We need a driverless vehicle for a van assembly line. It fetches an engine with its gearbox and front subframe, drives under a body on the overhead conveyor, keeps pace and square with it at 0.13 m/s, and lifts the load in while two fitters bolt it up from the left and from behind. The set weighs up to 500 kg. It hangs on two 25 mm holes in the subframe, 856 mm apart, and a point under the gearbox on the centre line, 1,300 mm behind them and 52 mm lower. That point shifts up to 25 mm either way between types. The centre of mass lies 150 to 300 mm behind the holes.

With the lift down, the holes should sit no higher than 1.4 m. From there we need at least 600 mm of lift, in 15 seconds or less. The fitters must be able to nudge the load 50 mm any way and turn it 4 degrees, with no more than 150 N, but it mustn't wander while driving. Guide wires are already in the floor, which is dry, falls up to 1% and has dips of 10 mm. Empty, it should do 0.4 m/s. With the lift down, keep it under 1.1 m wide and 2.7 m long, able to turn round in a 3 m bay, and under 1.3 t empty. People walk in the same aisles, so hitting a leg must stop it before anything hard arrives. If it dies, we must be able to push it away and lower the load by hand. Our chargers and floor contacts are 48 V.

We'll build twelve a year. It's mid-priced plant equipment: sound, but not lavish. We're a special-machine builder with a fabrication and machining shop. There's no money for dies or castings at that number, and the same few people weld, machine and assemble.

---

**Where the load sits**

The set weighs 4.9 kN and rests on three points. With its centre of mass 300 mm behind the holes, the tail carries 4,905 x 300 / 1,270 = 1.2 kN at most; the front pair takes the rest. Two posts on a front bar and one adjustable rest on a tail bar follow directly. The 856 mm between the holes makes the front bar 960 mm long, so it, not the body, sets the vehicle's width.

The holes end up 300 mm ahead of the lift's axis, because the front bar lies on a cross shaft that needs room for its bearings and their travel. The load's centre can therefore be 150 mm off the axis, or 210 mm with the table pushed forward. The lift has to carry that moment.

**Going up**

A scissor table is the obvious lift. With arms about 1 m long, working from 10 to 50 degrees, it gives 600 mm, but at the bottom its screw must pull 7.2 / tan 10° = 41 kN, and every pin adds play under a load that people push. I prefer a column. A single slide would need nearly all of the permitted 1.4 m: with the holes at 1.24 m its tubes are some 700 mm long, and 600 mm of stroke leaves 100 mm of overlap. Three nested square tubes, 250, 220 and 180 mm, give 2 x 350 = 700 mm and keep the load low.

The tubes run on 32 bronze pads, screwed in from outside, set to 0.05 mm and locked. Only the outer faces of the two moving tubes are milled as guideways. The worst pair of rows is 184 mm apart, and the payload alone makes 4.9 kN x 0.21 m / 0.184 m = 5.6 kN, or 2.8 kN a pad, about 8 MPa on its face.

A 40 x 10 ball screw lifts the middle tube. Two leaf chains over pulleys on that stage raise the inner tube twice as far. Payload plus about 230 kg of fixture and inner tube make 7.2 kN at the head, 3.6 kN a chain against 33 kN breaking load. The nut carries twice the head load plus the middle stage, about 15 kN. A 750 W motor through a 16 to 1 worm box gives 17 kN at 30 mm/s, so the head rises at 60 mm/s. The chains pull 58 mm off the axis, which brings the rows of the inner and middle tubes to about 7.9 and 5.2 kN. Pad friction of 0.1 then adds 0.2 x (7.9 + 5.2) = 2.6 kN at the nut, so for those seconds the drive can run just over its rating; its peak is 32 kN. The load turns the motor back with 15,000 x 0.01 / 2π / 16 = 1.5 N m, and the brake holds 4. A bronze safety nut catches the stage if the balls fail.

**Giving way by hand, and only then**

Ball-transfer units under a plate would be cheap. Within a 460 x 490 mm plate they support about 230 mm ahead of the axis, and the load's centre can be 200 mm ahead at the required 50 mm of float. The load alone would then be 30 mm from tipping, with nothing to hold it down. I use two crossed pairs of 30 mm shafts in ball bushes, which hold upward as well as down. They stand on a crossed-roller bearing for the swivel. The worst bush, on the lengthwise pair of shafts, sees 4.9 x 358 / 296 x 216 / 312 = 4.1 kN from the payload, perhaps 4.6 kN in all, against 9.1 kN static.

Each slide has two caged springs of 0.24 N/mm, pressed in by 106 mm. It takes 25 N to leave the middle and 40 N at the 60 mm end. Springs of 0.6 N/mm would hold the middle with 64 N, but a diagonal push up a slope would then take 218 N.

For driving, three pins lock the table. Powered locks would need cables up a moving column. Instead the pins slide in the head plate, and the plinth pushes them up into funnels as the lift comes down. Magnets in their feet pull them out as it rises. The two tall pins stand on sprung plungers, so a finger over a tip meets 24 to 64 N.

Raised, the laden table pulls with about 63 N on a 1% slope, which such soft springs can't hold. Each slide therefore has a hand knob in its spring gate, one on the left, the other at the rear, some 540 mm in from the bumper's edge. At 1.5 N m its M6 screw presses a brass tip on the springs' collar with 1.5 / (0.2 x 0.006) = 1,250 N. That grips with about 125 N, but only in the middle. The knobs are closed while the pins still hold the table, and the fitters open them under the body.

**Wheels on a bad floor**

Two driven wheels side by side could turn the vehicle on the spot, but they correct a sideways error only by turning, and the engine would turn with them. Two steered drive units on the centre line, 1,300 mm apart, let it shift sideways and stay square. At 90 degrees they also turn it on the spot.

Rigidly mounted, a drive wheel would hang free over a dip while the castors carry. So each unit hangs in a hinged arm with about 15 mm of travel each way. The spring gives about 1 kN, the arm doubles it, and the unit's weight brings the wheel to roughly 3 kN. Four castors take the remaining 10 kN, 2.5 kN each on average. With one over a dip a neighbour can carry 5.6 kN, so they are rated for 600 kg.

- **Travel:** 1,640 kg on a 1% slope with 2% rolling drag needs 480 N. Two wheels at 50 N m give 800 N. The motor lies through the hollow hub, and 39.6 to 1 turns 1,500 rpm into 0.5 m/s.
- **Steering:** an 80 mm tyre scrubs with about 0.7 x 3,000 x 0.02 = 42 N m. The worm motor and gear give 100 N m and hold the angle unpowered. The worm's free end is a hexagon, so that a dead vehicle's wheels can be wound straight.

**Frame, bumpers and wiring**

A 20 mm plate chassis of 0.9 x 1.8 m would weigh 254 kg bare. Welded S235 tube should bring the whole frame in at about 250 kg.

The bumpers are deep foam with contact strips round nose and corners. From 0.5 m/s the vehicle rolls 25 mm while relay and brakes drop, then 0.25 / (2 x 2.8) = 45 mm. I allow 90 mm for poor brakes and up to 11 mm for the strip to trip: 101 mm of about 109 usable.

Four 12 V, 100 Ah blocks sit on a tray that draws out to the left. Power and logic plates stand behind the side panels. Travel cables rise through the steering axis. Antennas at both ends follow the floor wires, and a sensor on the deck looks up for a target on the body's carrier, to keep pace. Stop buttons sit in the plinth's left and rear walls and on the rear cover, where the fitters are.

**Making and assembling twelve**

Plates are laser-cut, bars and tubes sawn, and seats machined after welding where heat would pull them. Hubs, rims and pins are turned. The end covers are formed from ABS sheet over a simple tool, and the two side pockets are printed in nylon. Motors, worm boxes, slewing bearings, chains, bellows and electrics are bought, apart from three circuit boards of our own.

The frame is welded and painted first. Drive units and column are built on the bench and lowered in, then come control plates, deck, head, fixture, bumpers and panels. A drive unit lifts out through a deck hatch. The chain nuts are reached through windows in the outer tube, with a steel safety bar under the raised stage.

**Check against the brief**

- **Payload 500 kg:** to be tested. The sums above hold, but the 180 MPa I expect at most in the column walls is an estimate. In S235 that leaves only 235 / 180 = 1.3, so both moving tubes are S355, like the outer one, which gives 2.0. The stress round the pads' threads has to be worked out before release.
- **Holes at 1.4 m or lower:** met, 1.24 m.
- **Lift 600 mm in 15 s:** met, 700 mm of stroke; 600 mm takes 10 s plus ramps.
- **Tail shift 25 mm:** met, 30 mm each way by hand screw, set before loading. Play in the sleeve lets the rest droop up to 3 mm when fully out.
- **Float 50 mm and 4 degrees:** met, 60 mm and 5 degrees.
- **Hand force 150 N:** not shown yet, 146 N at worst with an estimated friction. Along one slide, 50 mm takes 37 N of spring and an estimated 25 N of friction. Diagonally, with 35 mm on each slide, that makes (34 + 25) x √2 = 83 N, and pushing up a 1% slope adds as much as 63 N. The friction has yet to be measured: above 27 N a slide, the springs must be softer still. The force to turn the load 4 degrees, against the swivel's springs and bearing, has still to be worked out and measured.
- **No wandering:** met within about 4 mm at the holes while the pins are in, missed with the lift up. On a 1% slope the raised, laden table pulls with about 63 N against 25 N of spring and 125 N of the closed knob, which is enough only at a steady pace. Nothing checks the knobs: with one left open the table can drift as far as its buffers, and an emergency stop can shake it loose even from a closed one. It may need a push to the middle before the pins enter. Two things must therefore be added to the model: switches that keep the lift down until both knobs are closed, and a positive lock in place of the brass tips, as 640 kg braked at 1.9 m/s² pull with 1.2 kN. The swivel, which only its springs hold when raised, needs a lock too.
- **0.4 m/s empty, 0.13 m/s under the conveyor:** met on gearing, 0.5 m/s available. Keeping pace and square is to be tested.
- **Dips of 10 mm:** met for the drive wheels, with 15 mm of travel; not yet shown for the castors. These are unsprung: with one in a dip, the two next to it can carry up to 5 kN each when laden, too much for castors of 400 kg. Load and table, 6.3 kN, pushed 60 mm aside over the castors' 624 mm track add 6.3 x 60 / 624 = 0.6 kN to one of them. That makes 5,600 / 9.81 = 571 kg, against the 600 kg they are rated for, only 5% in hand on estimated weights. Each castor's load must be measured, and stronger ones fitted if any exceeds its rating. The gear plate beside each wheel hangs only 13 mm over the floor, and 3 mm over the edge of a 10 mm dip that the wheel stands in, so nothing taller may lie there.
- **Size:** met, 960 mm wide and 2,380 mm long with the tail out. Raised and pushed fully aside, the front bar reaches 574 mm from the centre line.
- **3 m bay:** met, it sweeps 2.56 m.
- **Mass 1.3 t:** I expect 1.0 to 1.15 t; to be weighed.
- **Leg contact:** to be tested at the bumpers, with 8 mm of foam in hand, and missed elsewhere. The sides have no strips between the bumpers, the front bar stands 24 mm outside them on each side, and the tail up to 180 mm beyond the rear bumper at chest height. The vehicle therefore runs the other end first, backs only at 0.05 m/s from a pendant, and needs its turning bay kept clear. Two safety laser scanners at opposite corners must stop it before side, bar or tail reaches anyone. They are dear, and their places, and their fields while fitters stand alongside, have to be worked out.
- **Dead vehicle:** met. One lever frees both travel brakes. Laden, up the 1% slope, it then takes at least 480 N, so two or three people. The worms hold the steering, so a vehicle that dies in a turn could only be pushed round that turn. Its wheels are therefore first wound straight, with a ratchet spanner on each steering motor's hexagon. With the deck hatch off, a right angle takes 60 x 5 / 4 = 75 turns, at about 42 / 300 / 0.4 = 0.35 N m. The lift winds down at 1.25 mm a turn, which is slow.
- **48 V:** met. Running time per charge is to be tested.
- **Price:** not costed.

The model that follows doesn't have the scanners, the knobs' switches or the positive locks for slides and swivel yet, and they hold up its release.

design.py (build123d, millimetres) builds the pieces and their assembly, and ends with product, the parts list, where each made piece names the folder of its shop programs. Its other words: bodies: what moves as one, the first standing still; joins: how the copies of a body hold; joints: a tree, each at 0 in the pose drawn; stops: copies that meet at the end of a range; couples: gears, screws, belts and cables; followers: pushed along until they touch; rolls: how it runs on the floor; springs: their two ends; cables: drawn only; order: each copy with the way it comes from, and how far; show: about six seconds of the product at work; along: threaded on before the wire is fixed; slings: cloth or cord fast to two bodies; carries: the load of its use; yearly: how many are made in a year; spec: the ratings, loads, sizes and flows of such a product; drives: what moves each axis; tools: tool points with their payload. Part 1 of 6:

FILE: design.py
"""Engine-marriage guided vehicle with one lift. x runs across, y along (the front is at -y), z up.

The front leads, so the fitter on the vehicle's left stands at +x. Pieces are named left and right as one stands ahead of the vehicle and faces its front cover."""

import math

from build123d import *


# ---------------------------------------------------------------- body
HALF_WIDTH = 450
MAT_TOP, MAT, DECK = 667, 5, 4
DECK_TOP = MAT_TOP - MAT
DECK_Y = (-936, 866)
FRONT_HATCH, MIDDLE_DECK, REAR_HATCH = (DECK_Y[0], -51), (-50, 450), (451, DECK_Y[1])  # under the mat; the drive units lift out through the hatches
STRIP = (22, 35, 8)  # black edge strip: wide, high, corner radius
STRIP_Y = (-938, 866)
COVER_Z = 238  # lower edge of both end covers
FRONT_RIM, REAR_RIM, REAR_LEAN = -940, 945, 10
COVER_DEPTH, COVER_WALL, COVER_EDGE, COVER_CORNER, COVER_DRAFT = 30, 3.5, 14, 20, 3
CREASE, FACE_LEAN = 88, 2  # the face leans back above the row of lamps
COVER_SCREW_X, COVER_SCREW_LOW, COVER_SCREW_HIGH = 394, 43, 370
COVER_HOLE = 8  # under the washers, with room for the plastic to grow
LAMP, LAMP_HEIGHT = (46, 44, 10), 51
BUTTON_THREAD, BUTTON_HOLE, LOCATOR, LOCATOR_AT = 22, 22.3, 3.2, (0, -16)  # IEC 60947-5-1 cut-out; a peg in the small hole keeps lamps and key switch from turning
RED_LAMPS_X, GREEN_LAMPS_X = (-352, -254, 254, 352), (-303, 303)
BADGE, BADGE_RIM, BADGE_FIELD, BADGE_HEIGHT = (220, 155, 4), 14, 1.5, 263
STOP_BUTTONS, KEY_SWITCH, RESET_BUTTON, PENDANT_SOCKET = [(-300, 300), (300, 300)], (-200, 300), (-135, 300), (200, 300)  # on the rear cover
PANEL, PANEL_Z, PANEL_LIP = 2, (45, 621), 18
NOTCH_Y, NOTCH_Z, SEAM = 820, 236, 2
LATCH_Y, LATCH_Z, LATCH_D = 514, 597, 44
WINDOW, WINDOW_AT = (205, 104, 18), (62, 136)
POCKET, POCKET_WALL = (225, 124, 47), 4
POCKET_SCREWS, SOCKET_SCREWS = [(-80, 0), (80, 0)], [(-36, 0), (36, 0)]
PEG_Y, PANEL_LUG = 700, (64, 50, 3)  # the panels hang on two pegs each
BUMPER_TIP, BUMPER_BACK, BUMPER_RETURN = 1100, 935, 826
BUMPER_HALF, BUMPER_TIP_HALF, BUMPER_GAP_HALF = 456, 426, 384
BUMPER_Z, BUMPER_EDGE, BUMPER_SKIN = (64, 216), 12, 1.5
CARRIER, CARRIER_HALF, CARRIER_REACH = 4, 365, 960  # the steel ends behind the cover's face
FLAP_REACH = 1010  # a soft flap carries the carrier's upper lip on over the bumper
BUMPER_ANGLE = (65, 100, 7)  # EN 10056-1; it backs each return from the side and from behind, and through the return the corner
BEAM_HALF, BUMPER_BOARD, BUMPER_BOARD_HOLE = BUMPER_GAP_HALF - BUMPER_ANGLE[2], 6, 14  # a plywood board in the carrier backs the nose
CARRIER_SCREWS = [(x, z) for x in (-235, 235) for z in (115, 165)]
CABLE_WAY, BUMPER_CABLE_HOLES, BOGIE_CABLE_HOLES = 30, [(-160, 140), (160, 140)], [(-220, 215), (220, 215)]
CLINCH_NUT = (8.7, 11, 4)  # M6: shank, body, high
EDGE_SWITCH, EDGE_SWITCH_FROM, EDGE_GROOVE, LEAD_HOLE = (24, 6), 845, 50, 16  # high, thick; two strips run under the skin along nose, corners and returns
EDGE_SWITCH_Y, EDGE_SWITCH_Z = BUMPER_TIP - BUMPER_SKIN - EDGE_SWITCH[1], [side * EDGE_GROOVE / 4 for side in (-1, 1)]
SENSOR_Y, SENSOR_BASE, SENSOR_ROOM, SENSOR_SCREWS = -548, (190, 190, 49), (140, 140, 37), 165
SENSOR_D, SENSOR_HEIGHT, SENSOR_SPIGOT, DETECTOR_SCREWS = 90, 97, 70, [(-48, 0), (48, 0)]

# ---------------------------------------------------------------- frame
RAIL, TOP_RAIL = (60, 80, 6), (60, 40, 5)  # tube: wide, high, wall
RAIL_X = 400
RAIL_IN, RAIL_OUT = RAIL_X - RAIL[0] / 2, RAIL_X + RAIL[0] / 2
CASTOR_H, BOGIE = 205, 12
RAIL_Z = CASTOR_H + BOGIE
RAIL_TOP = RAIL_Z + RAIL[1]
FRAME_TOP = DECK_TOP - DECK
POST_TOP = FRAME_TOP - TOP_RAIL[1]
POST_BACK = 8  # from a cover's rim to its posts
FRAME_FRONT = FRONT_RIM + POST_BACK
CROSS_RAILS_Y, TOP_CROSS_Y, SIDE_POSTS_Y = (-400, -44), (-32, 432), (-LATCH_Y, 0, LATCH_Y)
END_TIE = (12, 40)
DECK_SCREWS_Y = (-800, -130, 30, 370, 540, 790)
UNIT_Y = 650  # steering axes, ahead of and behind the middle
BEAM_Y, BEAM = 925, 8
BOGIE_HOLE, BOGIE_CORNER_Y = 384, 815
CASTOR_D, CASTOR_W, CASTOR_TRAIL, CASTOR_PLATE, CASTOR_BOLTS = 150, 50, 45, (140, 110, 6), (105, 80)
CASTOR_AT = [(-312, 45), (312, 45)]
LIFT_Y, WELL_HALF, WELL = 200, 202, 12
WELL_HOLES = [(x, RAIL_Z) for x in (-250, 250)]  # each well plate is screwed down by these while its edges are broken
LEDGE, LEDGE_TOP = (440, 60, 25), 135
BRACKET = 5
ANTENNA, ANTENNA_Z, ANTENNA_SCREWS = (380, 60, 40), 70, [(-160, 12), (160, 12)]
HANGER, HANGER_FOOT = ((-150, 275), 6), 45
COLLECTOR_AT, READER_AT = (180, 72), (-100, 72)  # the floor contacts lie between the tracks of drive wheels and castors

# ---------------------------------------------------------------- drive units; z of these pieces runs along the axle
TYRE_D, TYRE_W, RIM_D, RIM_HALF = 250, 80, 226, 42
AXLE_Z = TYRE_D / 2
WHEEL_BEARING, WHEEL_BEARINGS_AT = (120, 150, 16), (-40, -2)
HUB_BORE, HUB_D, HUB_SEAT, HUB_SCREWS, HUB_GROOVE = 104, 128, 49, 115, (116, -44.15, 4.15)
RING_D, RING_FROM, RING_PIN, RING_PIN_Z = 214, 20, (5, 8), 30
WHEEL_SEAL = 5  # felt, squeezed to 4
LAY = 84  # from the axle to the lay shaft
MOTOR_PINION, FIRST_GEAR = (1.5, 16, 0.3), (1.5, 96, -0.3)  # module, teeth, shift
LAY_PINION, RING_GEAR = (2, 15, 0.3), (2, 99, 0.3)
STEER_PINION, STEER_GEAR = (2.5, 20, 0), (2.5, 100, 0)
BACKLASH = 0.15
GEAR_PLATE, GEAR_PLATE_R, GEAR_PLATE_HALF = (46, 66), 112, 100
GEAR_COVER_TO, GEAR_ROOM_TO, GEAR_ROOM_R, GEAR_COVER_R = 100, 88, (20, 77), (48, 90)
FIRST_STAGE, LAY_TEETH = (70, 85), (23, 43)
INNER_LAY_BEARING, OUTER_LAY_BEARING = (17, 40, 12), (12, 28, 8)  # 6203, 6001
LAY_FLOAT = 0.3  # the cover's seat is so much deeper than its bearing, and never clamps the pair
LAY_SEAT = 16
LAY_KEY = (LAY_SEAT, 5, 5, 14, 79)  # shaft, wide, high, long, place
MOTOR_D, MOTOR_PILOT, MOTOR_SCREWS, TRAVEL_MOTOR, LIFT_MOTOR = 100, 50, 70, 140, 190
MOTOR_SHAFT, MOTOR_KEY, BRAKE, ENCODER = 11, 4, (87, 40), (58, 30)
RELEASE, RELEASE_SCREWS = 7, [(-36, 0), (36, 0)]  # each brake's release is screwed to its back, that of a travel brake once the wheel is on
RELEASE_ARM, RELEASE_FERRULE, RELEASE_HANDLE = 70, 65, 140  # where the cable pulls and where its sheath ends; the lift's has a handle
WINDING_END = (12, 10, 20)  # the lift motor's tail: through the encoder, across the flats of its hexagon, beyond the encoder
LEVER_Y, LEVER_CASE, LEVER_SCREWS, LEVER_FERRULES, LEVER_FERRULE = 600, (30, 70, 70), [(0, -46), (0, 46)], [(0, -20), (0, 20)], (10, 15)  # on the right side rail; one lever frees both travel brakes
LEVER_PIVOT, LEVER, LEVER_SWING = 40, (8, 20, 200), 90
MOTOR_SOCKET, ENCODER_SOCKET, STEER_SOCKET = (57, 16), 43, (40, 120, 90)  # keyed sockets for the leads
MOTOR_WASHER, STEER_WASHER, END_PLAY, WASHER_ROOM = (4.3, 16, 1.5), (6.6, 22, 2), 0.5, (18, 5)  # each pinion slides on its key, and an end screw clamps it to its shoulder
UNIT_TOP, STEER_FACE, CABLE_HOLE = 300, 20, 64
HANG_SCREWS_Y = (-80, -28, 28, 80)
RIB, RIB_Y, RIB_DEPTH, RIB_SCREW_X, RIB_DOWEL_X = (76, 20), 80, (68, 34), -15, 18  # two ribs reach over the tyre, and give the gear plate a second row of screws
GUARD, GUARD_Z, CABLES_AT = (96, 3), 255, [(0, 0), (0, -14), (0, 14)]  # the motor's cables cross the tyre over a guard, and are clamped in the steering gear's bore
SLEW_BORE, SLEW_SPLIT, SLEW_D, SLEW_RING, SLEW_STEP = 115, 177, 240, 28, 4
SLEW_INNER_SCREWS, SLEW_OUTER_SCREWS, SLEW_SINK, SLEW_SEAT = 139, 217, 9, 2
SLEW_HEIGHT = SLEW_RING + SLEW_STEP
STEER_X = STEER_GEAR[0] * (STEER_GEAR[1] + STEER_PINION[1]) / 2
STEER_SHAFT, STEER_KEY, STEER_NOSE = 18, 6, 56  # the pinion comes out through the hole with its motor
STEER_MOTOR_SCREWS = [(x, y) for x in (-55, 88) for y in (-30, 30)]
DOG, DOG_FROM, DOG_SCREWS_X = (94, 30, 15), -178, (-112, -94)
STEER_STOP_D, STEER_STOPS, STEER_SWITCHES = 24, [(36, -146), (36, 146)], [(20, -172), (20, 172)]  # the dog trips a switch at 91 degrees and meets a stop at 93.5
ARM_Z, ARM, ARM_HALF = UNIT_TOP + STEER_FACE + SLEW_HEIGHT - SLEW_SEAT, 20, 185
ARM_X, HINGE_BAR, HINGE_PIN, HINGE_BUSH = 335, (40, 100), 20, (26, 25, 3)
HINGE_Z, HINGE_LUG = ARM_Z + ARM / 2, (70, 15)
ARM_SWING = 2.5
ROD_D, ROD_LENGTH, ROD_HOLE, SEAT_PILOT = 16, 400, 26, (34, 8)
WHEEL_SPRING, WHEEL_SPRING_FREE, SEAT_FLANGE = (60, 8, 150), 185, 6  # outside, wire, fitted length; with the unit's weight, 3 kN on the wheel

# ---------------------------------------------------------------- lift; z of these pieces is the height over the floor
WORK_STROKE, TRIP_STROKE, STAGE_STROKE = 350, 352, 356  # of each stage: in use, to the overtravel switch, to the stops
TRIP, RUN_OUT = TRIP_STROKE - WORK_STROKE, STAGE_STROKE - WORK_STROKE  # as far again under home lie the undertravel switch and the buffers
FOOT, FLANGE = (400, 20), 12
FOOT_TOP = LEDGE_TOP + FOOT[1]
FOOT_BOLTS_X, FOOT_BOLT_Y, FOOT_DOWEL_X, FOOT_DOWEL_HOLE = (-165, -55, 55, 165), 172, 110, 13  # the dowels only lead the column onto its bolt holes
BUFFER = (20, 80, 6)
BASE_Z, BASE, BASE_SIZE, BASE_DIMPLE = 240, 20, 194, (13, 3)  # four set screws only centre the base in its tube
BASE_DOWEL, BASE_DOWELS_X, BASE_DOWEL_IN = (10, 40), (-24, 24), 29  # eight dowels, reamed through tube and base together, carry the drive's force to the stops: 4 kN each at its peak
HEAD_Z, HEAD, CAP = 881, (460, 490, 15), 15
FACED, FACED_D = 1, SLEW_D + 2  # milled off the welded plates where the slewing ring, the column's cap and the bush housings bear
CAP_TOP, RING_Z = HEAD_Z + FACED, HEAD_Z + HEAD[2] - FACED
OUTER_TUBE = (250, FOOT_TOP + FLANGE, 858, 6)  # across, from, to, wall
MIDDLE_TUBE = (220, FOOT_TOP + BUFFER[2] + RUN_OUT, 870, 10)
INNER_TUBE = (180, BASE_Z + BASE + BUFFER[2] + RUN_OUT, CAP_TOP - CAP, 8)
SKIM = 1.5  # milled off each outer face of the two moving tubes: these faces are the guideways
PAD_THREAD, PAD_NOSE, PAD_LENGTH, PAD_NUT = (25, 1.5), (23, 7), 27, (38, 7)  # greased bronze pads, screwed in from outside and locked
PADS_X, PAD_IN, PAD_PLAY, PIN_SPANNER = {OUTER_TUBE: 85, MIDDLE_TUBE: 50}, 22, 0.05, (4, 6, 7)  # spanner holes: across, deep, off the middle
PAD_UNDER_MOUTH = 36  # the upper row of each tube
LIFT_STOP, LIFT_STOP_RISE, LIFT_STOP_SCREWS, STOP_PLUG_GAP = (40, 50, 8), 2, [(0, -12), (0, 12)], 1
FLAG_Z, SWITCH_LEAD, CREEP = MIDDLE_TUBE[1] + 22, 2, 28  # the lower edge of the block that works the switches; each sees it from so far before its axis; the lift creeps home
LIFT_SWITCHES_Z = (FLAG_Z + CREEP - SWITCH_LEAD, FLAG_Z + LIFT_STOP[1] + TRIP_STROKE + SWITCH_LEAD, FLAG_Z - TRIP - SWITCH_LEAD)  # low, overtravel, undertravel
COLUMN_WINDOW, COLUMN_WINDOW_Z = (150, 110, 20), 245  # with the middle stage let down on the safety bar and the isolator locked off, a spanner reaches the chains' nuts here, one chain at a time
SAFETY_BAR, SAFETY_BAR_GRIP, SAFETY_BAR_HOLE, SAFETY_BAR_AT = (20, 280), (25, 140), 21, (33, 383)  # it goes in through the power plate's window and both walls of the outer tube, over their windows
SAFETY_BAR_Y, BAR_CLIPS_Y, BAR_CLIP_HEIGHT = 47, (90, 300), 20  # it is kept in two clips on the right side rail
MAST, MAST_TOP = (90, 90, 8), 817
SCREW_D, SCREW_LEAD, SCREW_JOURNAL, SCREW_SHOULDER, SCREW_TOP = 40, 10, 30, 176, 700
NUT_D, NUT_FLANGE, NUT_LENGTH, NUT_SCREWS = 63, (93, 14), 93, 78
NUT_TOP, SAFETY_NUT, SAFETY_SCREWS, SAFETY_SINK = NUT_LENGTH - NUT_FLANGE[1], 30, [(0, -26), (0, 26)], 5
SAFETY_NUT_Z = BASE_Z - NUT_FLANGE[1] - SAFETY_NUT  # under the ball nut's flange, which rests on it face to face if the balls fail
THRUST_BEARING, HOUSING_SPIGOT, HOUSING_SCREWS, HOUSING_FLANGE_TOP = (30, 55, 17), 80, 104, 170  # 32006
WORM_Y, WORM_Z, WORM_FACE, WORM_RATIO, LIFT_MOTOR_SCREWS = 50, 80, 72, 16, 82
SCREW_KEY = (25, 8, 7, 50, WORM_Z)
WORM_BOX_SCREWS = [(x, y) for x in (-38, 38) for y in (-77, 103)]
CHAIN_PITCH, CHAIN_LINKS, CHAIN_HIGH, CHAIN_WIDE, CHAIN_PIN = 15.875, 71, 14.6, 15.4, 5.95  # leaf chain LH1023, ISO 4347
CHAIN_STANDING, CHAIN_END = 30, 4  # links that stay with the foot and with the inner tube; those between them run over the pulley, and are drawn among the cables
CHAIN_X, CHAIN_R, PULLEY_Z, PULLEY_HUB = 63, 58, 782, 23.6
AXLE_D, AXLE_JOURNAL, AXLE_GROOVE = 30, 25, (23.9, 75, 1.3)
CLEVIS, CLEVIS_PIN_Z, ANCHOR_BOLT, ANCHOR_HOLE = (24, 16, 34), 24, (12, 75), 44  # each chain is pinned to a bolt at both ends; nut and lock nut share the load between the two
FIXED_PIN_Z = 270
MOVING_PIN_Z = 2 * PULLEY_Z - FIXED_PIN_Z - CHAIN_LINKS * CHAIN_PITCH + math.pi * CHAIN_R
ANCHOR_POST, ANCHOR_POST_Y, BRIDGE_TO, BRIDGE_Z = 25, (-96, -74), -44, (210, 230)
SLACK_SWITCH_Z = FOOT_TOP - 1.5  # the bolt of a slack chain drops to this switch
ANCHOR_BAR, ANCHOR_BAR_Z, ANCHOR_BAR_LEAD, ANCHOR_SCREWS = (148, 35, 40), INNER_TUBE[1] + 2, 2, (36, 20)  # in the inner tube's mouth
PLINTH, PLINTH_TOP, PLINTH_LID, PLINTH_WALL, PLINTH_SCREWS_X, COLUMN_HOLE = 480, 768, 8, 10, (-160, 160), 290
LID_SCREW, PLINTH_FITTINGS_Z = (185, -0.5), 55
PLINTH_BUTTON_X = 150  # a stop button in the +x and in the rear wall, where the fitters stand
TERMINAL_BOX, TERMINAL_BOX_X, TERMINAL_BOX_SCREWS, TERMINAL_BOX_HOLE = (180, 100, 40), 132, [(-78, 0), (78, 0)], 20
BELLOWS_D, BELLOWS_BORE, BELLOWS_FLANGE = 410, 356, 2
BELLOWS_FOLDS, BELLOWS_CLOTH = 28, 4  # 1,280 of cloth for the 825 between its flanges at the stops
CLAMP_RING, CLAMP_SCREWS = (440, 392, 4), 426
LOCK_PIN_D, LOCK_PINS, SWIVEL_PIN, LOCK_PIN_TOP, SWIVEL_PIN_TOP = 16, [(-210, -210), (210, 210)], (-84, -220), 1038, 944
# the lock pins slide in the head plate; the plinth pushes them up into their funnels, and they give way to a hand under them
PIN_MAGNET, PIN_MAGNET_STUD = (25, 8), (5, 10)  # each pin's foot; it holds the pin down with 200 N until the rising head has left it
LOCK_NUT_Z = 20  # over the lid
FLOAT_LOCK_HOLE, SWIVEL_LOCK_HOLE = 26, 24  # the centred float bears on no pin
# each float lock pin stands on a sprung plunger, and gives way with 24 to 64 N to whatever lies between its tip and the bar
PLUNGER_TUBE, PLUNGER_HOLE, PLUNGER_PLAY, PLUNGER_CROWN, PLUNGER_TRAVEL = (40, 2), 32, 0.5, 11, 68
PLUNGER_SPRING, PLUNGER_SPRING_FREE = (30, 1.8, PLINTH_TOP - PLUNGER_CROWN - DECK_TOP), 135
LOCK_SWITCH, LOCK_SWITCH_SCREWS, LOCK_SWITCH_HOLE = (26, 40, 12), [(0, -10), (0, 10)], 6  # it sees a pin's foot as long as that is neither lifted off nor pushed down
LOCK_SWITCHES_AT = [(x, y - math.copysign((PLUNGER_HOLE + LOCK_SWITCH[1] + 1) / 2, y)) for x, y in LOCK_PINS]
LOCK_PIN_HEAD, LOCK_PIN_TIP, FUNNEL, SWIVEL_FUNNEL = (22, 15), (10, 6), 54, 34
PIN_GUIDE, PIN_GUIDE_Z, PIN_BUSH = (24, 28), (868, 908), (16, 18, 15)
DOWN_SWITCH_AT, DOWN_SWITCH_SCREWS, FINGER_GAP = (-140, -214), [(-28, 0), (28, 0)], 28
DOWN_TARGET = (30, 30, 1)  # a white patch under the head plate

# ---------------------------------------------------------------- floating fixture
SWIVEL_Z, SWIVEL, SWIVEL_ANGLE = RING_Z + SLEW_HEIGHT - SLEW_SEAT, 15, 5
SWIVEL_GAP = SWIVEL_Z - HEAD_Z - HEAD[2]
SWIVEL_CORNER = 85  # cut off where the tall lock pins pass
SWIVEL_LUG_X, SWIVEL_LUG_Y, SWIVEL_LUG, LUG_SEAT = 170, 75, (30, 24, SWIVEL_GAP - 2), (21, 6)
SWIVEL_STOP_X, SWIVEL_STOP, SWIVEL_BUFFER = -190, (60, 20, SWIVEL_LUG[2]), (56, 24, 20)  # a welded block swings between two rubber buffers, each of which takes 13 J in 7 mm
SWIVEL_SPRING, SWIVEL_SPRING_FREE = (20, 2.6, SWIVEL_LUG_Y - SWIVEL_LUG[1] + 2 * LUG_SEAT[1]), 80
SHAFT_D, FLOAT, FLOAT_BUFFER = 30, 60, (56, 6)
HOUSED_BUSH, HOUSED_BUSH_AXIS, HOUSED_BUSH_SCREWS = (78, 72, 61), 31, 58
HOUSED_BUSH_Z, HOUSED_BUSH_PAD = SWIVEL_Z + SWIVEL - FACED, (88, 82, 8)
SHAFT_Z = HOUSED_BUSH_Z + HOUSED_BUSH_AXIS
LONG_SHAFT_X, CROSS_SHAFT_Y, HOUSED_BUSH_Y = 156, 300, 148
CORNER_BLOCK, CORNER_SOCKET, BALL_BUSH = (88, 82, 60), 24, (47, 68)
CORNER_FACE = HOUSED_BUSH_Y + HOUSED_BUSH[1] / 2 + FLOAT + FLOAT_BUFFER[1]
HOLDER, HOLDER_SOCKET, HOLDER_SCREWS_X, HOLDER_SET_SCREW_X = (128, 64, 62), 50, (74, 110), 17
HOLDER_X = LONG_SHAFT_X + CORNER_BLOCK[0] / 2 + FLOAT + FLOAT_BUFFER[1]
# each slide's springs are caged: their cups rest on a gate as thick as the collar, so that 25 N hold the slide in the middle
COLLAR, GATE, CUP, CUP_SKIRT = (46, 15), (72, 48, 28), (56, 3), (44, 16)  # the gate: wide, high, to the middle of its slot
SPRING_ROOM = HOUSED_BUSH_Y - HOUSED_BUSH[1] / 2
FLOAT_SPRING, FLOAT_SPRING_FREE = (38, 1.8, SPRING_ROOM - COLLAR[1] / 2 - 2 * CUP[1]), 205
SLIDE_CLAMP, CLAMP_GAP = (6, 20, 32, 20), 0.5  # a knob in each gate: thread, long, across, high; it grips the collar in the middle, and is drawn open
GATE_BAR, GATE_BAR_SCREWS = (2 * LONG_SHAFT_X + CORNER_BLOCK[0], 25, 10), [(-28, 24), (28, 24)]  # under the rear corner blocks
BAR_Z, BAR, FRONT_BAR, REAR_BAR, SIDE_BAR = 1004, (100, 40), 960, 788, 60
BAR_TOP = BAR_Z + BAR[1]
POST_X, POST_D, POST_HEIGHT, POST_PIN_D, POST_PIN_HEIGHT, POST_TIP = 428, 64, 106, 44, 90, 40
STUD, STUD_LENGTH, STUD_RELIEF, STUD_HOLE = 24, 30, (19.6, -7, 7), 42  # M24
TOMMY_HOLE, TOMMY_Z = 10, 30  # posts, pins and tail rest are tightened with a bar
SLEEVE, SLEEVE_Y, TAIL_BAR, TAIL_BAR_Y, TAIL_PIN_Y, TAIL_TRAVEL = (60, 60, 5), (350, 520), 50, (385, 970), 450, 30
TAIL_SLIDE = TAIL_BAR - 0.5  # the bar is milled to this where it runs in the sleeve
TAIL_CHAMFER, CHAMFER_RUN_OUT = 6, 7  # over the same length its corners clear those of a stock tube, of inside radius 3 to 7
SEAM_GROOVE = (12, 1.5, 5)  # wide, deep, corner radius; under the bar, for the tube's seam
GUSSET = (SLEEVE[0], 24, (SLEEVE[1] - BAR[1]) / 2)  # over and under the rear bar, they take the tail's moment out of the sleeve
TAIL_Z = BAR_Z + BAR[1] / 2
TAIL_SOCKET, TAIL_SOCKET_Z, TAIL_LUG_Y, TAIL_LUG_BORE = 60, (962, 1120), (552, 672), 32
SPINDLE_Z, SPINDLE_D, SPINDLE_PITCH, SPINDLE_BLOCK_Y, SPINDLE_END, SPINDLE_JOURNAL = 1088, 20, 2.5, (262, 302), 490, 16
TAIL_NUT_D, TAIL_NUT_FROM, TAIL_NUT_THREAD, TAIL_NUT_SPIGOT, KNOB_D, KNOB_SCREW_Y = 54, 390, 40, (36, 30), 76, 244

# ---------------------------------------------------------------- battery and electrics
BATTERY, BATTERY_POLE, BATTERY_POLE_X, BATTERY_PLAY, POLE_FUSE = (330, 172, 220), (20, 14), 125, 3, (22, 20)
TRAY_SHEET, TRAY_Y, TRAY_LIFT = 3, -228, 5
TRAY = (840, 2 * BATTERY[1] + 3 * BATTERY_PLAY + 2 * TRAY_SHEET, 85)
# the tray draws out to +x on two telescopic slides that lock both in and out, once the panel is off and the plug is pulled
SLIDE, SLIDE_WEB, SLIDE_SCREWS, SLIDE_MOUNT = (800, 76, 19), 8, [(x, 0) for x in (-300, -100, 100, 300)], (830, 100, 8)
HANDLE, HANDLE_Z = (160, 55, 12), 100  # between its feet, high, bar
BATTERY_PLUG, BATTERY_PLUG_AT, BATTERY_PLUG_SCREWS = (70, 55, 25), (-30, 45), [(0, -15), (0, 15)]
PACKING, PACKING_Z = (100, 40, 4), 35  # self-adhesive foam, squeezed into the play round each battery
BATTERIES_AT = [(x * (BATTERY[0] + BATTERY_PLAY) / 2, y * (BATTERY[1] + BATTERY_PLAY) / 2) for x in (-1, 1) for y in (-1, 1)]
TRAY_END, TRAY_END_HEIGHT, STRAP_W, STRAP_SHEET, STRAPS_Y, STRAP_SCREW_Z = 8, 120, 40, 5, (-135, 135), 95
STRAP_PAD, STRAP_SQUEEZE, STRAP_SLOT = (640, STRAP_W, 5), 1, 15  # the straps are pushed down on their pads and screwed through slots
SHIM = (30, 240, 3)  # between each wing of a control plate and its post; the fitter picks its thickness
PLATE_X, PLATE_Z, PLATE, PLATE_SHEET = 203, 305, (LATCH_Y - TOP_RAIL[1] - 2 * SHIM[2], 300, 222), 4
PLATE_SCREWS_Y, PLATE_WINDOW, PLATE_WINDOW_Y = (45, 255), (440, 44, 15), 78
DUCT, DUCT_Y, DUCT_SCREWS = (420, 40, 40), 28, [(-180, 0), (180, 0)]
FRONT_DUCT, FRONT_DUCT_Y, FRONT_DUCT_SCREWS = 300, -725, [(-120, 0), (120, 0)]  # under the left top rail, clear of the drive unit's way out
SIDE_DUCT_Y, TERMINAL = -280, (2, 24, 16)
EAR = 8  # a unit's screws stand this far beyond its body
AMPLIFIER, AMPLIFIERS_AT = (45, 130, 110), [(x, 212) for x in (-200, -148, -96, -44, 8)]
CONTACTOR, CONTACTOR_AT = (52, 100, 75), (62, 228)
FUSE, FUSE_AT, BRANCH_AT = (36, 100, 45), (150, 228), (111, 228)
ISOLATOR, ISOLATOR_AT = (50, 100, 70), (196, 228)
DRIVE_FUSES, DRIVE_FUSES_AT, DRIVE_FUSES_SCREWS, DRIVE_FUSES_X = (150, 40, 26), (130, 132), [(-83, 0), (83, 0)], (-36, -12, 12, 36, 60)
CONVERTER, CONVERTER_AT = (42, 70, 100), (200, 156)
RADIO, RADIO_AT = (42, 60, 60), (200, 254)
HORN, HORN_AT = (70, 40, 40), (125, 262)
SAFETY_RELAY, SAFETY_RELAY_AT = (22.5, 100, 114), (43, 212)
BOARD, SMALL_BOARD, BOARD_THICK, BOARD_HOLE_IN, STANDOFF = (100, 160), (100, 80), 1.6, 5, 10
CONTROL_BOARD_AT, STOP_BOARD_AT, GUIDE_BOARD_AT = (-155, 205), (-25, 205), (110, 165)
PLUG_PITCH, PLUG_ROW_IN, PLUG_HEIGHT = 15, 14, 8
CONTROL_PLUGS = (("stop", "supply", "guide", "amplifiers", "radio", "horn"), ("front lamps", "rear lamps", "pendant", "reader", "lift low", "lift down"))  # lower row, upper row
STOP_PLUGS = (("relay", "mirror", "contactor", "control", "relay power", "supply"), ("rear bumper", "front bumper", "plinth buttons", "cover buttons", "left socket", "right socket"),
              ("pendant", "key", "release lever"), ("left chain", "right chain", "undertravel", "overtravel"))
GUIDE_PLUGS = (("control", "front antenna", "rear antenna", "detector"),)

SNUG, SMALL_SNUG = 0.02, 0.008  # where a ring turns under its load, its seat is bored this far under size (N7), or a small journal is ground this far over (k5)
EASY = 0.02  # the other ring slides on or into its seat (g6, H7), as do pinions and ball bushes
EDGE_BREAK = 0.3  # milled off the cut edges that a hand meets, before the coat
CLEAR = {3: 3.4, 4: 4.5, 5: 5.5, 6: 6.6, 8: 9, 10: 11, 12: 13.5, 16: 17.5}  # clearance holes, ISO 273
SCREW_HEAD = {3: 5.5, 4: 7, 5: 8.5, 6: 10, 8: 13, 10: 16, 12: 18, 16: 24}  # ISO 4762
COUNTERBORE = {6: (11, 7), 10: (17.5, 11)}  # across, deep
SINK = 2.24  # ISO 10642 head over thread
LOW, HIGH = (Align.CENTER, Align.CENTER, Align.MIN), (Align.CENTER, Align.CENTER, Align.MAX)


# ---------------------------------------------------------------- patterns and features
def circle_of(d, count, first=0):
    return [(d / 2 * math.cos(a), d / 2 * math.sin(a)) for a in (math.radians(first + 360 * k / count) for k in range(count))]


def corners(w, h, at=(0, 0)):
    return [(at[0] + x * w / 2, at[1] + y * h / 2) for x in (-1, 1) for y in (-1, 1)]


def shifted(points, at):
    return [(x + at[0], y + at[1]) for x, y in points]


def ears(size, at=(0, 0)):
    return shifted([(0, -size[1] / 2 - EAR), (0, size[1] / 2 + EAR)], at)


def board_holes(size, at=(0, 0)):
    return corners(size[0] - 2 * BOARD_HOLE_IN, size[1] - 2 * BOARD_HOLE_IN, at)


def plugs(size, rows):
    """Where each plug stands on its board: the first row along the lower edge, the others from the upper edge inward."""
    wide, heights = PLUG_PITCH * len(rows[0]), [PLUG_ROW_IN - size[1] / 2] + [size[1] / 2 - n * PLUG_ROW_IN for n in range(1, len(rows))]
    return {name: (wide * ((k + 0.5) / len(row) - 0.5), y) for y, row in zip(heights, rows) for k, name in enumerate(row)}


def block(x, y, z, mode=Mode.ADD):
    with Locations((min(x), min(y), min(z))):
        Box(abs(x[1] - x[0]), abs(y[1] - y[0]), abs(z[1] - z[0]), align=Align.MIN, mode=mode)


def drum(d, z0, z1, at=((0, 0),), on=Plane.XY, mode=Mode.ADD):
    with Locations(*[on.location * Pos(x, y, min(z0, z1)) for x, y in at]):
        Cylinder(d / 2, abs(z1 - z0), align=LOW, mode=mode)


def holes(d, z0, z1, at=((0, 0),), on=Plane.XY):
    drum(d, z0, z1, at, on, Mode.SUBTRACT)


def sunk_holes(screw, z0, z1, at, on=Plane.XY, deeper=0):
    """Clearance holes from z0 to z1, countersunk at z1."""
    holes(CLEAR[screw], z0, z1, at, on)
    r = SINK * screw / 2 + deeper
    with Locations(*[on.location * Pos(x, y, z1) * Rot(0 if z1 > z0 else 180, 0, 0) for x, y in at]):
        Cone(1, r, r - 1, align=HIGH, mode=Mode.SUBTRACT)


def outline(points, on=Plane.XY):
    with BuildSketch(on) as sketch:
        Polygon(*points, align=None)
    return sketch.sketch


def slab(w, h, r, on=Plane.XY, at=(0, 0), wall=0):
    """A rectangle with round corners; with a wall, a tube's section."""
    with BuildSketch(on) as sketch:
        with Locations(at):
            RectangleRounded(w, h, r) if r else Rectangle(w, h)
            if wall:
                RectangleRounded(w - 2 * wall, h - 2 * wall, r - wall, mode=Mode.SUBTRACT)
    return sketch.sketch


def tube(w, h, wall, on=Plane.XY):
    return slab(w, h, 2 * wall, on, wall=wall)


def channel(w, h, sheet, on):
    """A sheet bent to a U: w over the legs, its back on y = 0, its legs up to y = h."""
    with BuildSketch(on) as sketch:
        with Locations((0, h)):
            RectangleRounded(w, 2 * h, 2 * sheet)
            RectangleRounded(w - 2 * sheet, 2 * (h - sheet), sheet, mode=Mode.SUBTRACT)
            Rectangle(2 * w, 2 * h, align=(Align.CENTER, Align.MIN), mode=Mode.SUBTRACT)
    return sketch.sketch


def pear(radii, on):
    """Two circles, on the axle and on the lay shaft, joined by their tangents."""
    a = math.asin((radii[1] - radii[0]) / LAY)
    low, high = [(r * math.cos(a), y - r * math.sin(a)) for r, y in zip(radii, (0, LAY))]
    with BuildSketch(on) as sketch:
        with BuildLine():
            Line(low, high)
            ThreePointArc(high, (0, LAY + radii[1]), (-high[0], high[1]))
            Line((-high[0], high[1]), (-low[0], low[1]))
            ThreePointArc((-low[0], low[1]), (0, -radii[0]), low)
        make_face()
    return sketch.sketch


def steps(start, outside, inside=(), edge=0.5):
    """Half section (r, z) of a turned piece with its edges chamfered. A step is (diameter, the z at which it ends), a cone (diameter, diameter, z)."""
    def side(rows):
        points, z = [], start
        for row in rows:
            points += [p for p in ((row[0] / 2, z), (row[-2] / 2, row[-1])) if p not in points]
            z = row[-1]
        return points

    sharp, points = side(outside) + side(inside or [(0, outside[-1][-1])])[::-1], []
    for a, b, c in zip(sharp[-1:] + sharp, sharp, sharp[1:] + sharp[:1]):
        u, v = Vector(*a) - Vector(*b), Vector(*c) - Vector(*b)
        if b[0] and edge and abs(u.dot(v)) < 1e-9 and v.cross(u).Z > 0:
            cut = min(edge, 0.5 * u.length, 0.5 * v.length)
            points += [(b[0] + w.X * cut / w.length, b[1] + w.Y * cut / w.length) for w in (u, v)]
        else:
            points.append(b)
    return points


def spin(section):
    revolve(outline(section, Plane.XZ), Axis.Z)


def groove(d, z, width):
    revolve(outline([(d / 2, z), (d, z), (d, z + width), (d / 2, z + width)], Plane.XZ), Axis.Z, mode=Mode.SUBTRACT)


def tip_d(gear):
    return gear[0] * (gear[1] + 2 + 2 * gear[2])


def flank(gear, internal=False):
    """(radius, half the tooth's angle) from root to tip, 20 degree involute; for a ring gear, of its gaps."""
    module, count, shift = gear
    angle, pitch = math.radians(20), module * count / 2
    base = pitch * math.cos(angle)
    root, tip = pitch - module * ((1 if internal else 1.25) - shift), pitch + module * ((1.25 if internal else 1) + shift)
    thick = math.pi / 2 + 2 * shift * math.tan(angle) + (BACKLASH if internal else -BACKLASH) / module
    first = max(root, base)
    radii = ([root] if root < base - 0.01 else []) + [first, (first + tip) / 2, tip]
    rolls = [math.acos(min(base / r, 1)) for r in radii]
    return [(r, thick / count + math.tan(angle) - angle - math.tan(a) + a) for r, a in zip(radii, rolls)]


def toothed(gear, z, internal=False):
    rows, pitch = flank(gear, internal), 2 * math.pi / gear[1]
    spot = lambda r, a: (r * math.cos(a), r * math.sin(a))
    with BuildSketch(Plane.XY.offset(z)) as sketch:
        with BuildLine():
            for k in range(gear[1]):
                up, down = [[spot(r, k * pitch + side * a) for r, a in rows] for side in (-1, 1)]
                for side in (up, down):
                    ThreePointArc(*side[-3:])
                    if len(side) > 3:
                        Line(*side[:2])
                ThreePointArc(up[-1], spot(rows[-1][0], k * pitch), down[-1])
                Line(down[0], spot(rows[0][0], (k + 1) * pitch - rows[0][1]))
        make_face()
    return sketch.sketch


def key_depth(shaft, key):
    """From the axis to the floor of a hub's keyway, DIN 6885."""
    return shaft / 2 + {4: 1.8, 5: 2.3, 6: 2.8, 8: 3.3}[key]


def keyway(shaft, key, z0, z1, on=Plane.XY):
    extrude(slab(key_depth(shaft, key), key, 0, on.offset(z0), (key_depth(shaft, key) / 2, 0)), z1 - z0, mode=Mode.SUBTRACT)


def fitted_key(shaft, key, z0, z1):
    block((0, key_depth(shaft, key) - 0.3), (-key / 2, key / 2), (z0, z1))


# ---------------------------------------------------------------- frame: one weldment
def rear_y(z, back=0):
    """Where a plane lies at height z that is parallel to the rear cover's rim, and back from it."""
    return REAR_RIM - (z - COVER_Z) * math.tan(math.radians(REAR_LEAN)) - back / math.cos(math.radians(REAR_LEAN))


SIDE_RAIL_Y = (FRAME_FRONT + TOP_RAIL[1], rear_y(RAIL_Z + RAIL[1] / 2, POST_BACK + TOP_RAIL[1]))
REAR_POST_LENGTH = (POST_TOP - RAIL_Z) / math.cos(math.radians(REAR_LEAN))
PEGS_Y = (-PEG_Y, PEG_Y)


def make_side_rail():
    with BuildPart() as rail:
        extrude(tube(*RAIL, Plane.XZ.offset(-SIDE_RAIL_Y[0])), -(SIDE_RAIL_Y[1] - SIDE_RAIL_Y[0] + RAIL[1]))
        split(bisect_by=Plane((0, SIDE_RAIL_Y[1], 0), z_dir=Vector(0, 1, 0).rotate(Axis.X, REAR_LEAN)), keep=Keep.BOTTOM)
        holes(6, 0, RAIL[1], [(0, y) for y in PEGS_Y] + shifted(LEVER_SCREWS, (0, LEVER_Y)))
        holes(4, 0, RAIL[1], [(0, y) for y in BAR_CLIPS_Y])
    return rail.part


def make_top_rail():
    with BuildPart() as rail:
        extrude(tube(*TOP_RAIL, Plane.XZ.offset(-FRAME_FRONT)), FRAME_FRONT - DECK_Y[1])
        holes(5, 0, TOP_RAIL[1], [(0, y) for y in DECK_SCREWS_Y])
        holes(4, -TOP_RAIL[0], TOP_RAIL[0], shifted(DUCT_SCREWS, (SIDE_DUCT_Y, 0)), Plane.YZ)
        holes(4, -TOP_RAIL[1], 0, [(0, FRONT_DUCT_Y + y) for y, _ in FRONT_DUCT_SCREWS])
    return rail.part


def make_cross_rail(section):
    with BuildPart() as rail:
        extrude(tube(*section, Plane.YZ), RAIL_IN, both=True)
        holes(7, -section[1], 0, [(300, 0)])  # vent
    return rail.part


def make_end_tie():
    with BuildPart() as tie:
        Box(2 * RAIL_IN, *END_TIE)
    return tie.part


def make_front_post():
    with BuildPart() as post:
        extrude(tube(*TOP_RAIL), POST_TOP - RAIL_Z)
    return post.part


def make_rear_post():
    with BuildPart() as post:
        extrude(tube(*TOP_RAIL), REAR_POST_LENGTH, both=True)
        for side, keep in ((-1, Keep.TOP), (1, Keep.BOTTOM)):
            split(bisect_by=Plane((0, 0, side * REAR_POST_LENGTH / 2), z_dir=Vector(0, 0, 1).rotate(Axis.X, -REAR_LEAN)), keep=keep)
    return post.part


def make_side_post():
    with BuildPart() as post:
        extrude(tube(*TOP_RAIL), POST_TOP - RAIL_TOP)
        holes(5, -TOP_RAIL[1], TOP_RAIL[1], [(0, PLATE_Z + y - RAIL_TOP) for y in PLATE_SCREWS_Y], Plane.XZ)
    return post.part


CASTOR_HOLES = [p for at in CASTOR_AT for p in corners(*CASTOR_BOLTS, at)]


def make_bogie_plate():
    inner, corner, outer = (y - UNIT_Y for y in (LIFT_Y + WELL_HALF + WELL, BOGIE_CORNER_Y, BEAM_Y))
    half = [(RAIL_OUT - 10, inner), (RAIL_OUT - 10, corner), (CARRIER_HALF, corner), (CARRIER_HALF, outer)]
    with BuildPart() as plate:
        extrude(outline(half + [(-x, y) for x, y in half[::-1]]), BOGIE)
        holes(BOGIE_HOLE, 0, BOGIE)
        holes(10, 0, BOGIE, CASTOR_HOLES)
        holes(ROD_D, 0, BOGIE, [(ARM_X, 0)])
        holes(CABLE_WAY, 0, BOGIE, BOGIE_CABLE_HOLES)
    return plate.part


def make_bumper_beam():
    with BuildPart() as beam:
        block((-BEAM_HALF, BEAM_HALF), (BUMPER_Z[0], CASTOR_H), (0, BEAM))
        holes(CLEAR[6], 0, BEAM, CARRIER_SCREWS)
        holes(6, 0, BEAM, shifted(ANTENNA_SCREWS, (0, ANTENNA_Z)))
        holes(CABLE_WAY, 0, BEAM, BUMPER_CABLE_HOLES)
    return beam.part


def make_bumper_angle():
    wide, long, wall = BUMPER_ANGLE
    with BuildPart() as angle:
        extrude(outline([(0, 0), (wide, 0), (wide, wall), (wall, wall), (wall, long), (0, long)]), (RAIL_Z - BUMPER_Z[0]) / 2, both=True)
    return angle.part


def make_well_plate():
    half = [(LEDGE[0] / 2 + 10, LEDGE_TOP - LEDGE[2] - 10), (RAIL_IN, RAIL_Z), (RAIL_IN, RAIL_TOP)]
    with BuildPart() as plate:
        extrude(outline(half + [(-x, y) for x, y in half[::-1]]), WELL)
        holes(CLEAR[6], 0, WELL, WELL_HOLES)
    return plate.part


def make_ledge():
    with BuildPart() as ledge:
        block((-LEDGE[0] / 2, LEDGE[0] / 2), (WELL_HALF - LEDGE[1], WELL_HALF), (-LEDGE[2], 0))
        holes(16, -LEDGE[2], 0, [(x, FOOT_BOLT_Y) for x in FOOT_BOLTS_X])
        holes(12, -LEDGE[2], 0, [(FOOT_DOWEL_X, FOOT_BOLT_Y)])
    return ledge.part


HINGE_LUG_TOP = 30


def make_hinge_lug():
    half = HINGE_LUG[0] / 2
    with BuildPart() as lug:
        block((-half, half), (RAIL_Z - HINGE_Z, HINGE_LUG_TOP), (0, HINGE_LUG[1]))
        chamfer(lug.edges().filter_by(Axis.Z).group_by(Axis.Y)[-1], 15)
        holes(HINGE_PIN, 0, HINGE_LUG[1])
        holes(8, -HINGE_LUG_TOP, 0, [(0, HINGE_LUG[1] / 2)], Plane.XZ)
    return lug.part


def make_pocket_bracket():
    with BuildPart() as bracket:
        block((-100, 100), (-40, RAIL_Z - WINDOW_AT[1]), (0, BRACKET))
        holes(5, 0, BRACKET, POCKET_SCREWS + SOCKET_SCREWS)
        holes(30, 0, BRACKET)
    return bracket.part


def make_hanger():
    with BuildPart() as hanger:
        block(HANGER[0], (HANGER_FOOT, RAIL_Z), (0, HANGER[1]))
        holes(5, 0, HANGER[1], shifted(POCKET_SCREWS, COLLECTOR_AT) + shifted(SOCKET_SCREWS, READER_AT))
    return hanger.part


def make_slide_mount():
    with BuildPart() as mount:
        Box(*SLIDE_MOUNT, align=LOW)
        holes(CLEAR[6], 0, SLIDE_MOUNT[2], SLIDE_SCREWS)
    return mount.part


def face_depth(height):
    """How far an end cover's face stands off its rim."""
    return COVER_DEPTH - max(height - CREASE, 0) * math.tan(math.radians(FACE_LEAN))


BOSS_D = 20
LOW_BOSS = steps(0, [(BOSS_D, POST_BACK + COVER_DEPTH - COVER_WALL)], [(6, POST_BACK + COVER_DEPTH - COVER_WALL)])
HIGH_BOSS_LENGTH = POST_BACK + face_depth(COVER_SCREW_HIGH) - COVER_WALL - 0.35
HIGH_BOSS = steps(0, [(BOSS_D, HIGH_BOSS_LENGTH)], [(6, HIGH_BOSS_LENGTH)])
LATCH_BOSS = steps(0, [(BOSS_D, HALF_WIDTH - PANEL - RAIL_OUT)], [(8, HALF_WIDTH - PANEL - RAIL_OUT)])


def make_turned(section):
    with BuildPart() as piece:
        spin(section)
    return piece.part


# ---------------------------------------------------------------- deck, panels and covers
DECK_SCREWS = [(x, y) for x in (-RAIL_X, RAIL_X) for y in DECK_SCREWS_Y]
PLINTH_WALLS = [Rot(0, 0, a) * Pos(0, (PLINTH - PLINTH_WALL) / 2) for a in (0, 270, 180, 90)]
PLINTH_SCREWS = [((wall * Pos(x, 0)).position.X, (wall * Pos(x, 0)).position.Y + LIFT_Y) for wall in PLINTH_WALLS for x in PLINTH_SCREWS_X]
SENSOR_FEET = corners(SENSOR_SCREWS, SENSOR_SCREWS, (0, SENSOR_Y))

def make_deck(span):
    """The stretch of the deck between two places along it."""
    with BuildPart() as deck:
        block((-RAIL_OUT, RAIL_OUT), span, (0, DECK))
        extrude(slab(PLINTH - 40, PLINTH - 110, 20, at=(0, LIFT_Y)), DECK, mode=Mode.SUBTRACT)
        holes(60, 0, DECK, [(0, SENSOR_Y)])
        sunk_holes(5, 0, DECK, DECK_SCREWS)
        sunk_holes(5, DECK, 0, PLINTH_SCREWS + SENSOR_FEET)
    return deck.part


def make_mat():
    with BuildPart() as mat:
        block((-RAIL_OUT, RAIL_OUT), DECK_Y, (0, MAT))
        extrude(slab(PLINTH + 2, PLINTH + 2, 1, at=(0, LIFT_Y)), MAT, mode=Mode.SUBTRACT)
        extrude(slab(SENSOR_BASE[0] + 2, SENSOR_BASE[1] + 2, 5, at=(0, SENSOR_Y)), MAT, mode=Mode.SUBTRACT)
    return mat.part


def make_edge_strip():
    with BuildPart() as strip:
        extrude(slab(*STRIP, Plane.XZ.offset(-STRIP_Y[0])), STRIP_Y[0] - STRIP_Y[1])
    return strip.part


PANEL_SQUARE_Z = PANEL_Z[1] - 10  # the slanted edge runs square across the upper bend
PANEL_OUTLINE = [(-NOTCH_Y, PANEL_Z[0]), (NOTCH_Y, PANEL_Z[0]), (NOTCH_Y, NOTCH_Z), (rear_y(NOTCH_Z, SEAM), NOTCH_Z), (rear_y(PANEL_SQUARE_Z, SEAM + 2), PANEL_SQUARE_Z),
                 (rear_y(PANEL_SQUARE_Z, SEAM + 2), PANEL_Z[1]), (FRONT_RIM + SEAM, PANEL_Z[1]), (FRONT_RIM + SEAM, NOTCH_Z), (-NOTCH_Y, NOTCH_Z)]
LATCHES = [(-LATCH_Y, LATCH_Z), (LATCH_Y, LATCH_Z)]


def make_side_panel(side):
    """Its face lies on x = 0; side is 1 for the right one, -1 for the left."""
    with BuildPart() as panel:
        extrude(channel(PANEL_Z[1] - PANEL_Z[0], PANEL_LIP, PANEL, Plane((0, 0, sum(PANEL_Z) / 2), (0, 0, 1), (0, -1, 0))), REAR_RIM + 10, both=True)
        extrude(outline(PANEL_OUTLINE, Plane.YZ), 2 * PANEL_LIP, both=True, mode=Mode.INTERSECT)
        extrude(slab(*WINDOW, Plane.YZ, WINDOW_AT), PANEL, both=True, mode=Mode.SUBTRACT)
        holes(10, -PANEL, 0, LATCHES, Plane.YZ)
        if side < 0:
            mirror(about=Plane.YZ, mode=Mode.REPLACE)
    return panel.part


def make_panel_lug():
    with BuildPart() as lug:
        block((HALF_WIDTH - PANEL - RAIL_X - PANEL_LUG[0], HALF_WIDTH - PANEL - RAIL_X), (-PANEL_LUG[1] / 2, PANEL_LUG[1] / 2), (0, PANEL_LUG[2]))
        fillet(lug.edges().filter_by(Axis.Z).group_by(Axis.X)[0], 10)
        holes(SCREW_HEAD[6] + 1, 0, PANEL_LUG[2])
    return lug.part


def make_pocket():
    with BuildPart() as pocket:
        extrude(slab(POCKET[0], POCKET[1], WINDOW[2] + 10), POCKET[2])
        extrude(slab(WINDOW[0] + 12, WINDOW[1] + 12, WINDOW[2] + 6, Plane.XY.offset(POCKET_WALL)), POCKET[2], mode=Mode.SUBTRACT)
        holes(CLEAR[5], 0, POCKET_WALL, POCKET_SCREWS + SOCKET_SCREWS)
        holes(30, 0, POCKET_WALL)
    return pocket.part


def cover_height(lean):
    return (MAT_TOP - COVER_Z) / math.cos(math.radians(lean))


def cover_body(lean, inset=0):
    """An end cover as a solid, its rim on z = 0; with an inset, the room inside it."""
    height = cover_height(lean)
    with BuildPart() as body:
        with BuildSketch(Plane.YZ):
            Polygon((-20, 0), (height + 20, 0), (height + 20, face_depth(height + 20) - inset), (CREASE, COVER_DEPTH - inset), (-20, COVER_DEPTH - inset), align=None)
            fillet(vertices().filter_by_position(Axis.X, CREASE - 1, CREASE + 1), 300 - inset)
        extrude(amount=HALF_WIDTH + 20, both=True)
        extrude(slab(2 * (HALF_WIDTH - inset), height - 2 * inset, COVER_CORNER - inset, at=(0, height / 2)), COVER_DEPTH + 5, taper=COVER_DRAFT, mode=Mode.INTERSECT)
        face = body.faces().filter_by(lambda f: f.normal_at().Z > 0.9)
        fillet(face.edges().filter_by(lambda e: e.length < 2 * HALF_WIDTH - 40 or abs(e.center().Y - CREASE) > 20), COVER_EDGE - inset)
    return body.part


def on_face(x, height, under=0):
    """A place on an end cover's face, or that far under it."""
    return Pos(x, height, face_depth(height)) * Rot(-FACE_LEAN * (height > CREASE), 0, 0) * Pos(0, 0, -under)


LAMPS = [(x, LAMP_HEIGHT) for x in RED_LAMPS_X + GREEN_LAMPS_X]
LOW_COVER_SCREWS, HIGH_COVER_SCREWS = [[(x, y) for x in (-COVER_SCREW_X, COVER_SCREW_X)] for y in (COVER_SCREW_LOW, COVER_SCREW_HIGH)]
REAR_BUTTONS = STOP_BUTTONS + [KEY_SWITCH, RESET_BUTTON, PENDANT_SOCKET]


def make_end_cover(lean, buttons=()):
    with BuildPart() as cover:
        add(cover_body(lean))
        add(cover_body(lean, COVER_WALL), mode=Mode.SUBTRACT)
        for d, spots in ((BUTTON_HOLE, LAMPS + list(buttons)), (COVER_HOLE, LOW_COVER_SCREWS + HIGH_COVER_SCREWS)):
            with Locations(*[on_face(*spot) for spot in spots]):
                Cylinder(d / 2, 4 * COVER_WALL, mode=Mode.SUBTRACT)
        with Locations(*[on_face(*spot) * Pos(*LOCATOR_AT) for spot in LAMPS + list(buttons) if spot in LAMPS + [KEY_SWITCH]]):
            Cylinder(LOCATOR / 2, 4 * COVER_WALL, mode=Mode.SUBTRACT)
    return cover.part


def make_badge():
    with BuildPart() as badge:
        with BuildSketch():
            Ellipse(BADGE[0] / 2, BADGE[1] / 2)
        extrude(amount=BADGE[2])
        with BuildSketch(Plane.XY.offset(BADGE[2])):
            Ellipse(BADGE[0] / 2 - BADGE_RIM, BADGE[1] / 2 - BADGE_RIM)
        extrude(amount=-BADGE_FIELD, mode=Mode.SUBTRACT)
    return badge.part


BUMPER_FLANK, BUMPER_NOSE = 400, 24  # radii


def bumper_plan(back, inset):
    """A bumper's outline from above; back is the right half of its points behind the flank."""
    half = back + [(BUMPER_HALF, BUMPER_BACK), (BUMPER_TIP_HALF, BUMPER_TIP)]
    with BuildSketch() as plan:
        Polygon(*half, *[(-x, y) for x, y in half[::-1]], align=None)
        fillet(vertices().filter_by(lambda v: abs(v.X) > BUMPER_HALF - 1 and abs(v.Y - BUMPER_BACK) < 1), BUMPER_FLANK)
        fillet(vertices().filter_by(lambda v: v.Y > BUMPER_TIP - 1), BUMPER_NOSE)
        fillet(vertices().filter_by(lambda v: v.Y < BUMPER_RETURN + 1 or abs(v.X) < BUMPER_GAP_HALF + 1 and v.Y < BUMPER_BACK + 1), 17)
        if inset:
            offset(amount=-inset)
    return plan.sketch


def strip_line(inset):
    """The outline of nose, corners and flanks alone, carried on behind the returns."""
    return bumper_plan([(BUMPER_HALF, BUMPER_RETURN - 30)], inset)


def bumper_body(inset=0):
    """A bumper as a solid, halved by z = 0; with an inset, its foam."""
    plan = bumper_plan([(BUMPER_GAP_HALF, BUMPER_BACK), (BUMPER_GAP_HALF, BUMPER_RETURN), (BUMPER_HALF, BUMPER_RETURN)], inset)
    with BuildPart() as body:
        extrude(plan, (BUMPER_Z[1] - BUMPER_Z[0]) / 2 - inset, both=True)
        fillet(body.faces().filter_by(Axis.Z).edges(), BUMPER_EDGE + BUMPER_SKIN - inset)
    return body.part


LEAD_HOLES = [(x, 0) for x, z in BUMPER_CABLE_HOLES]
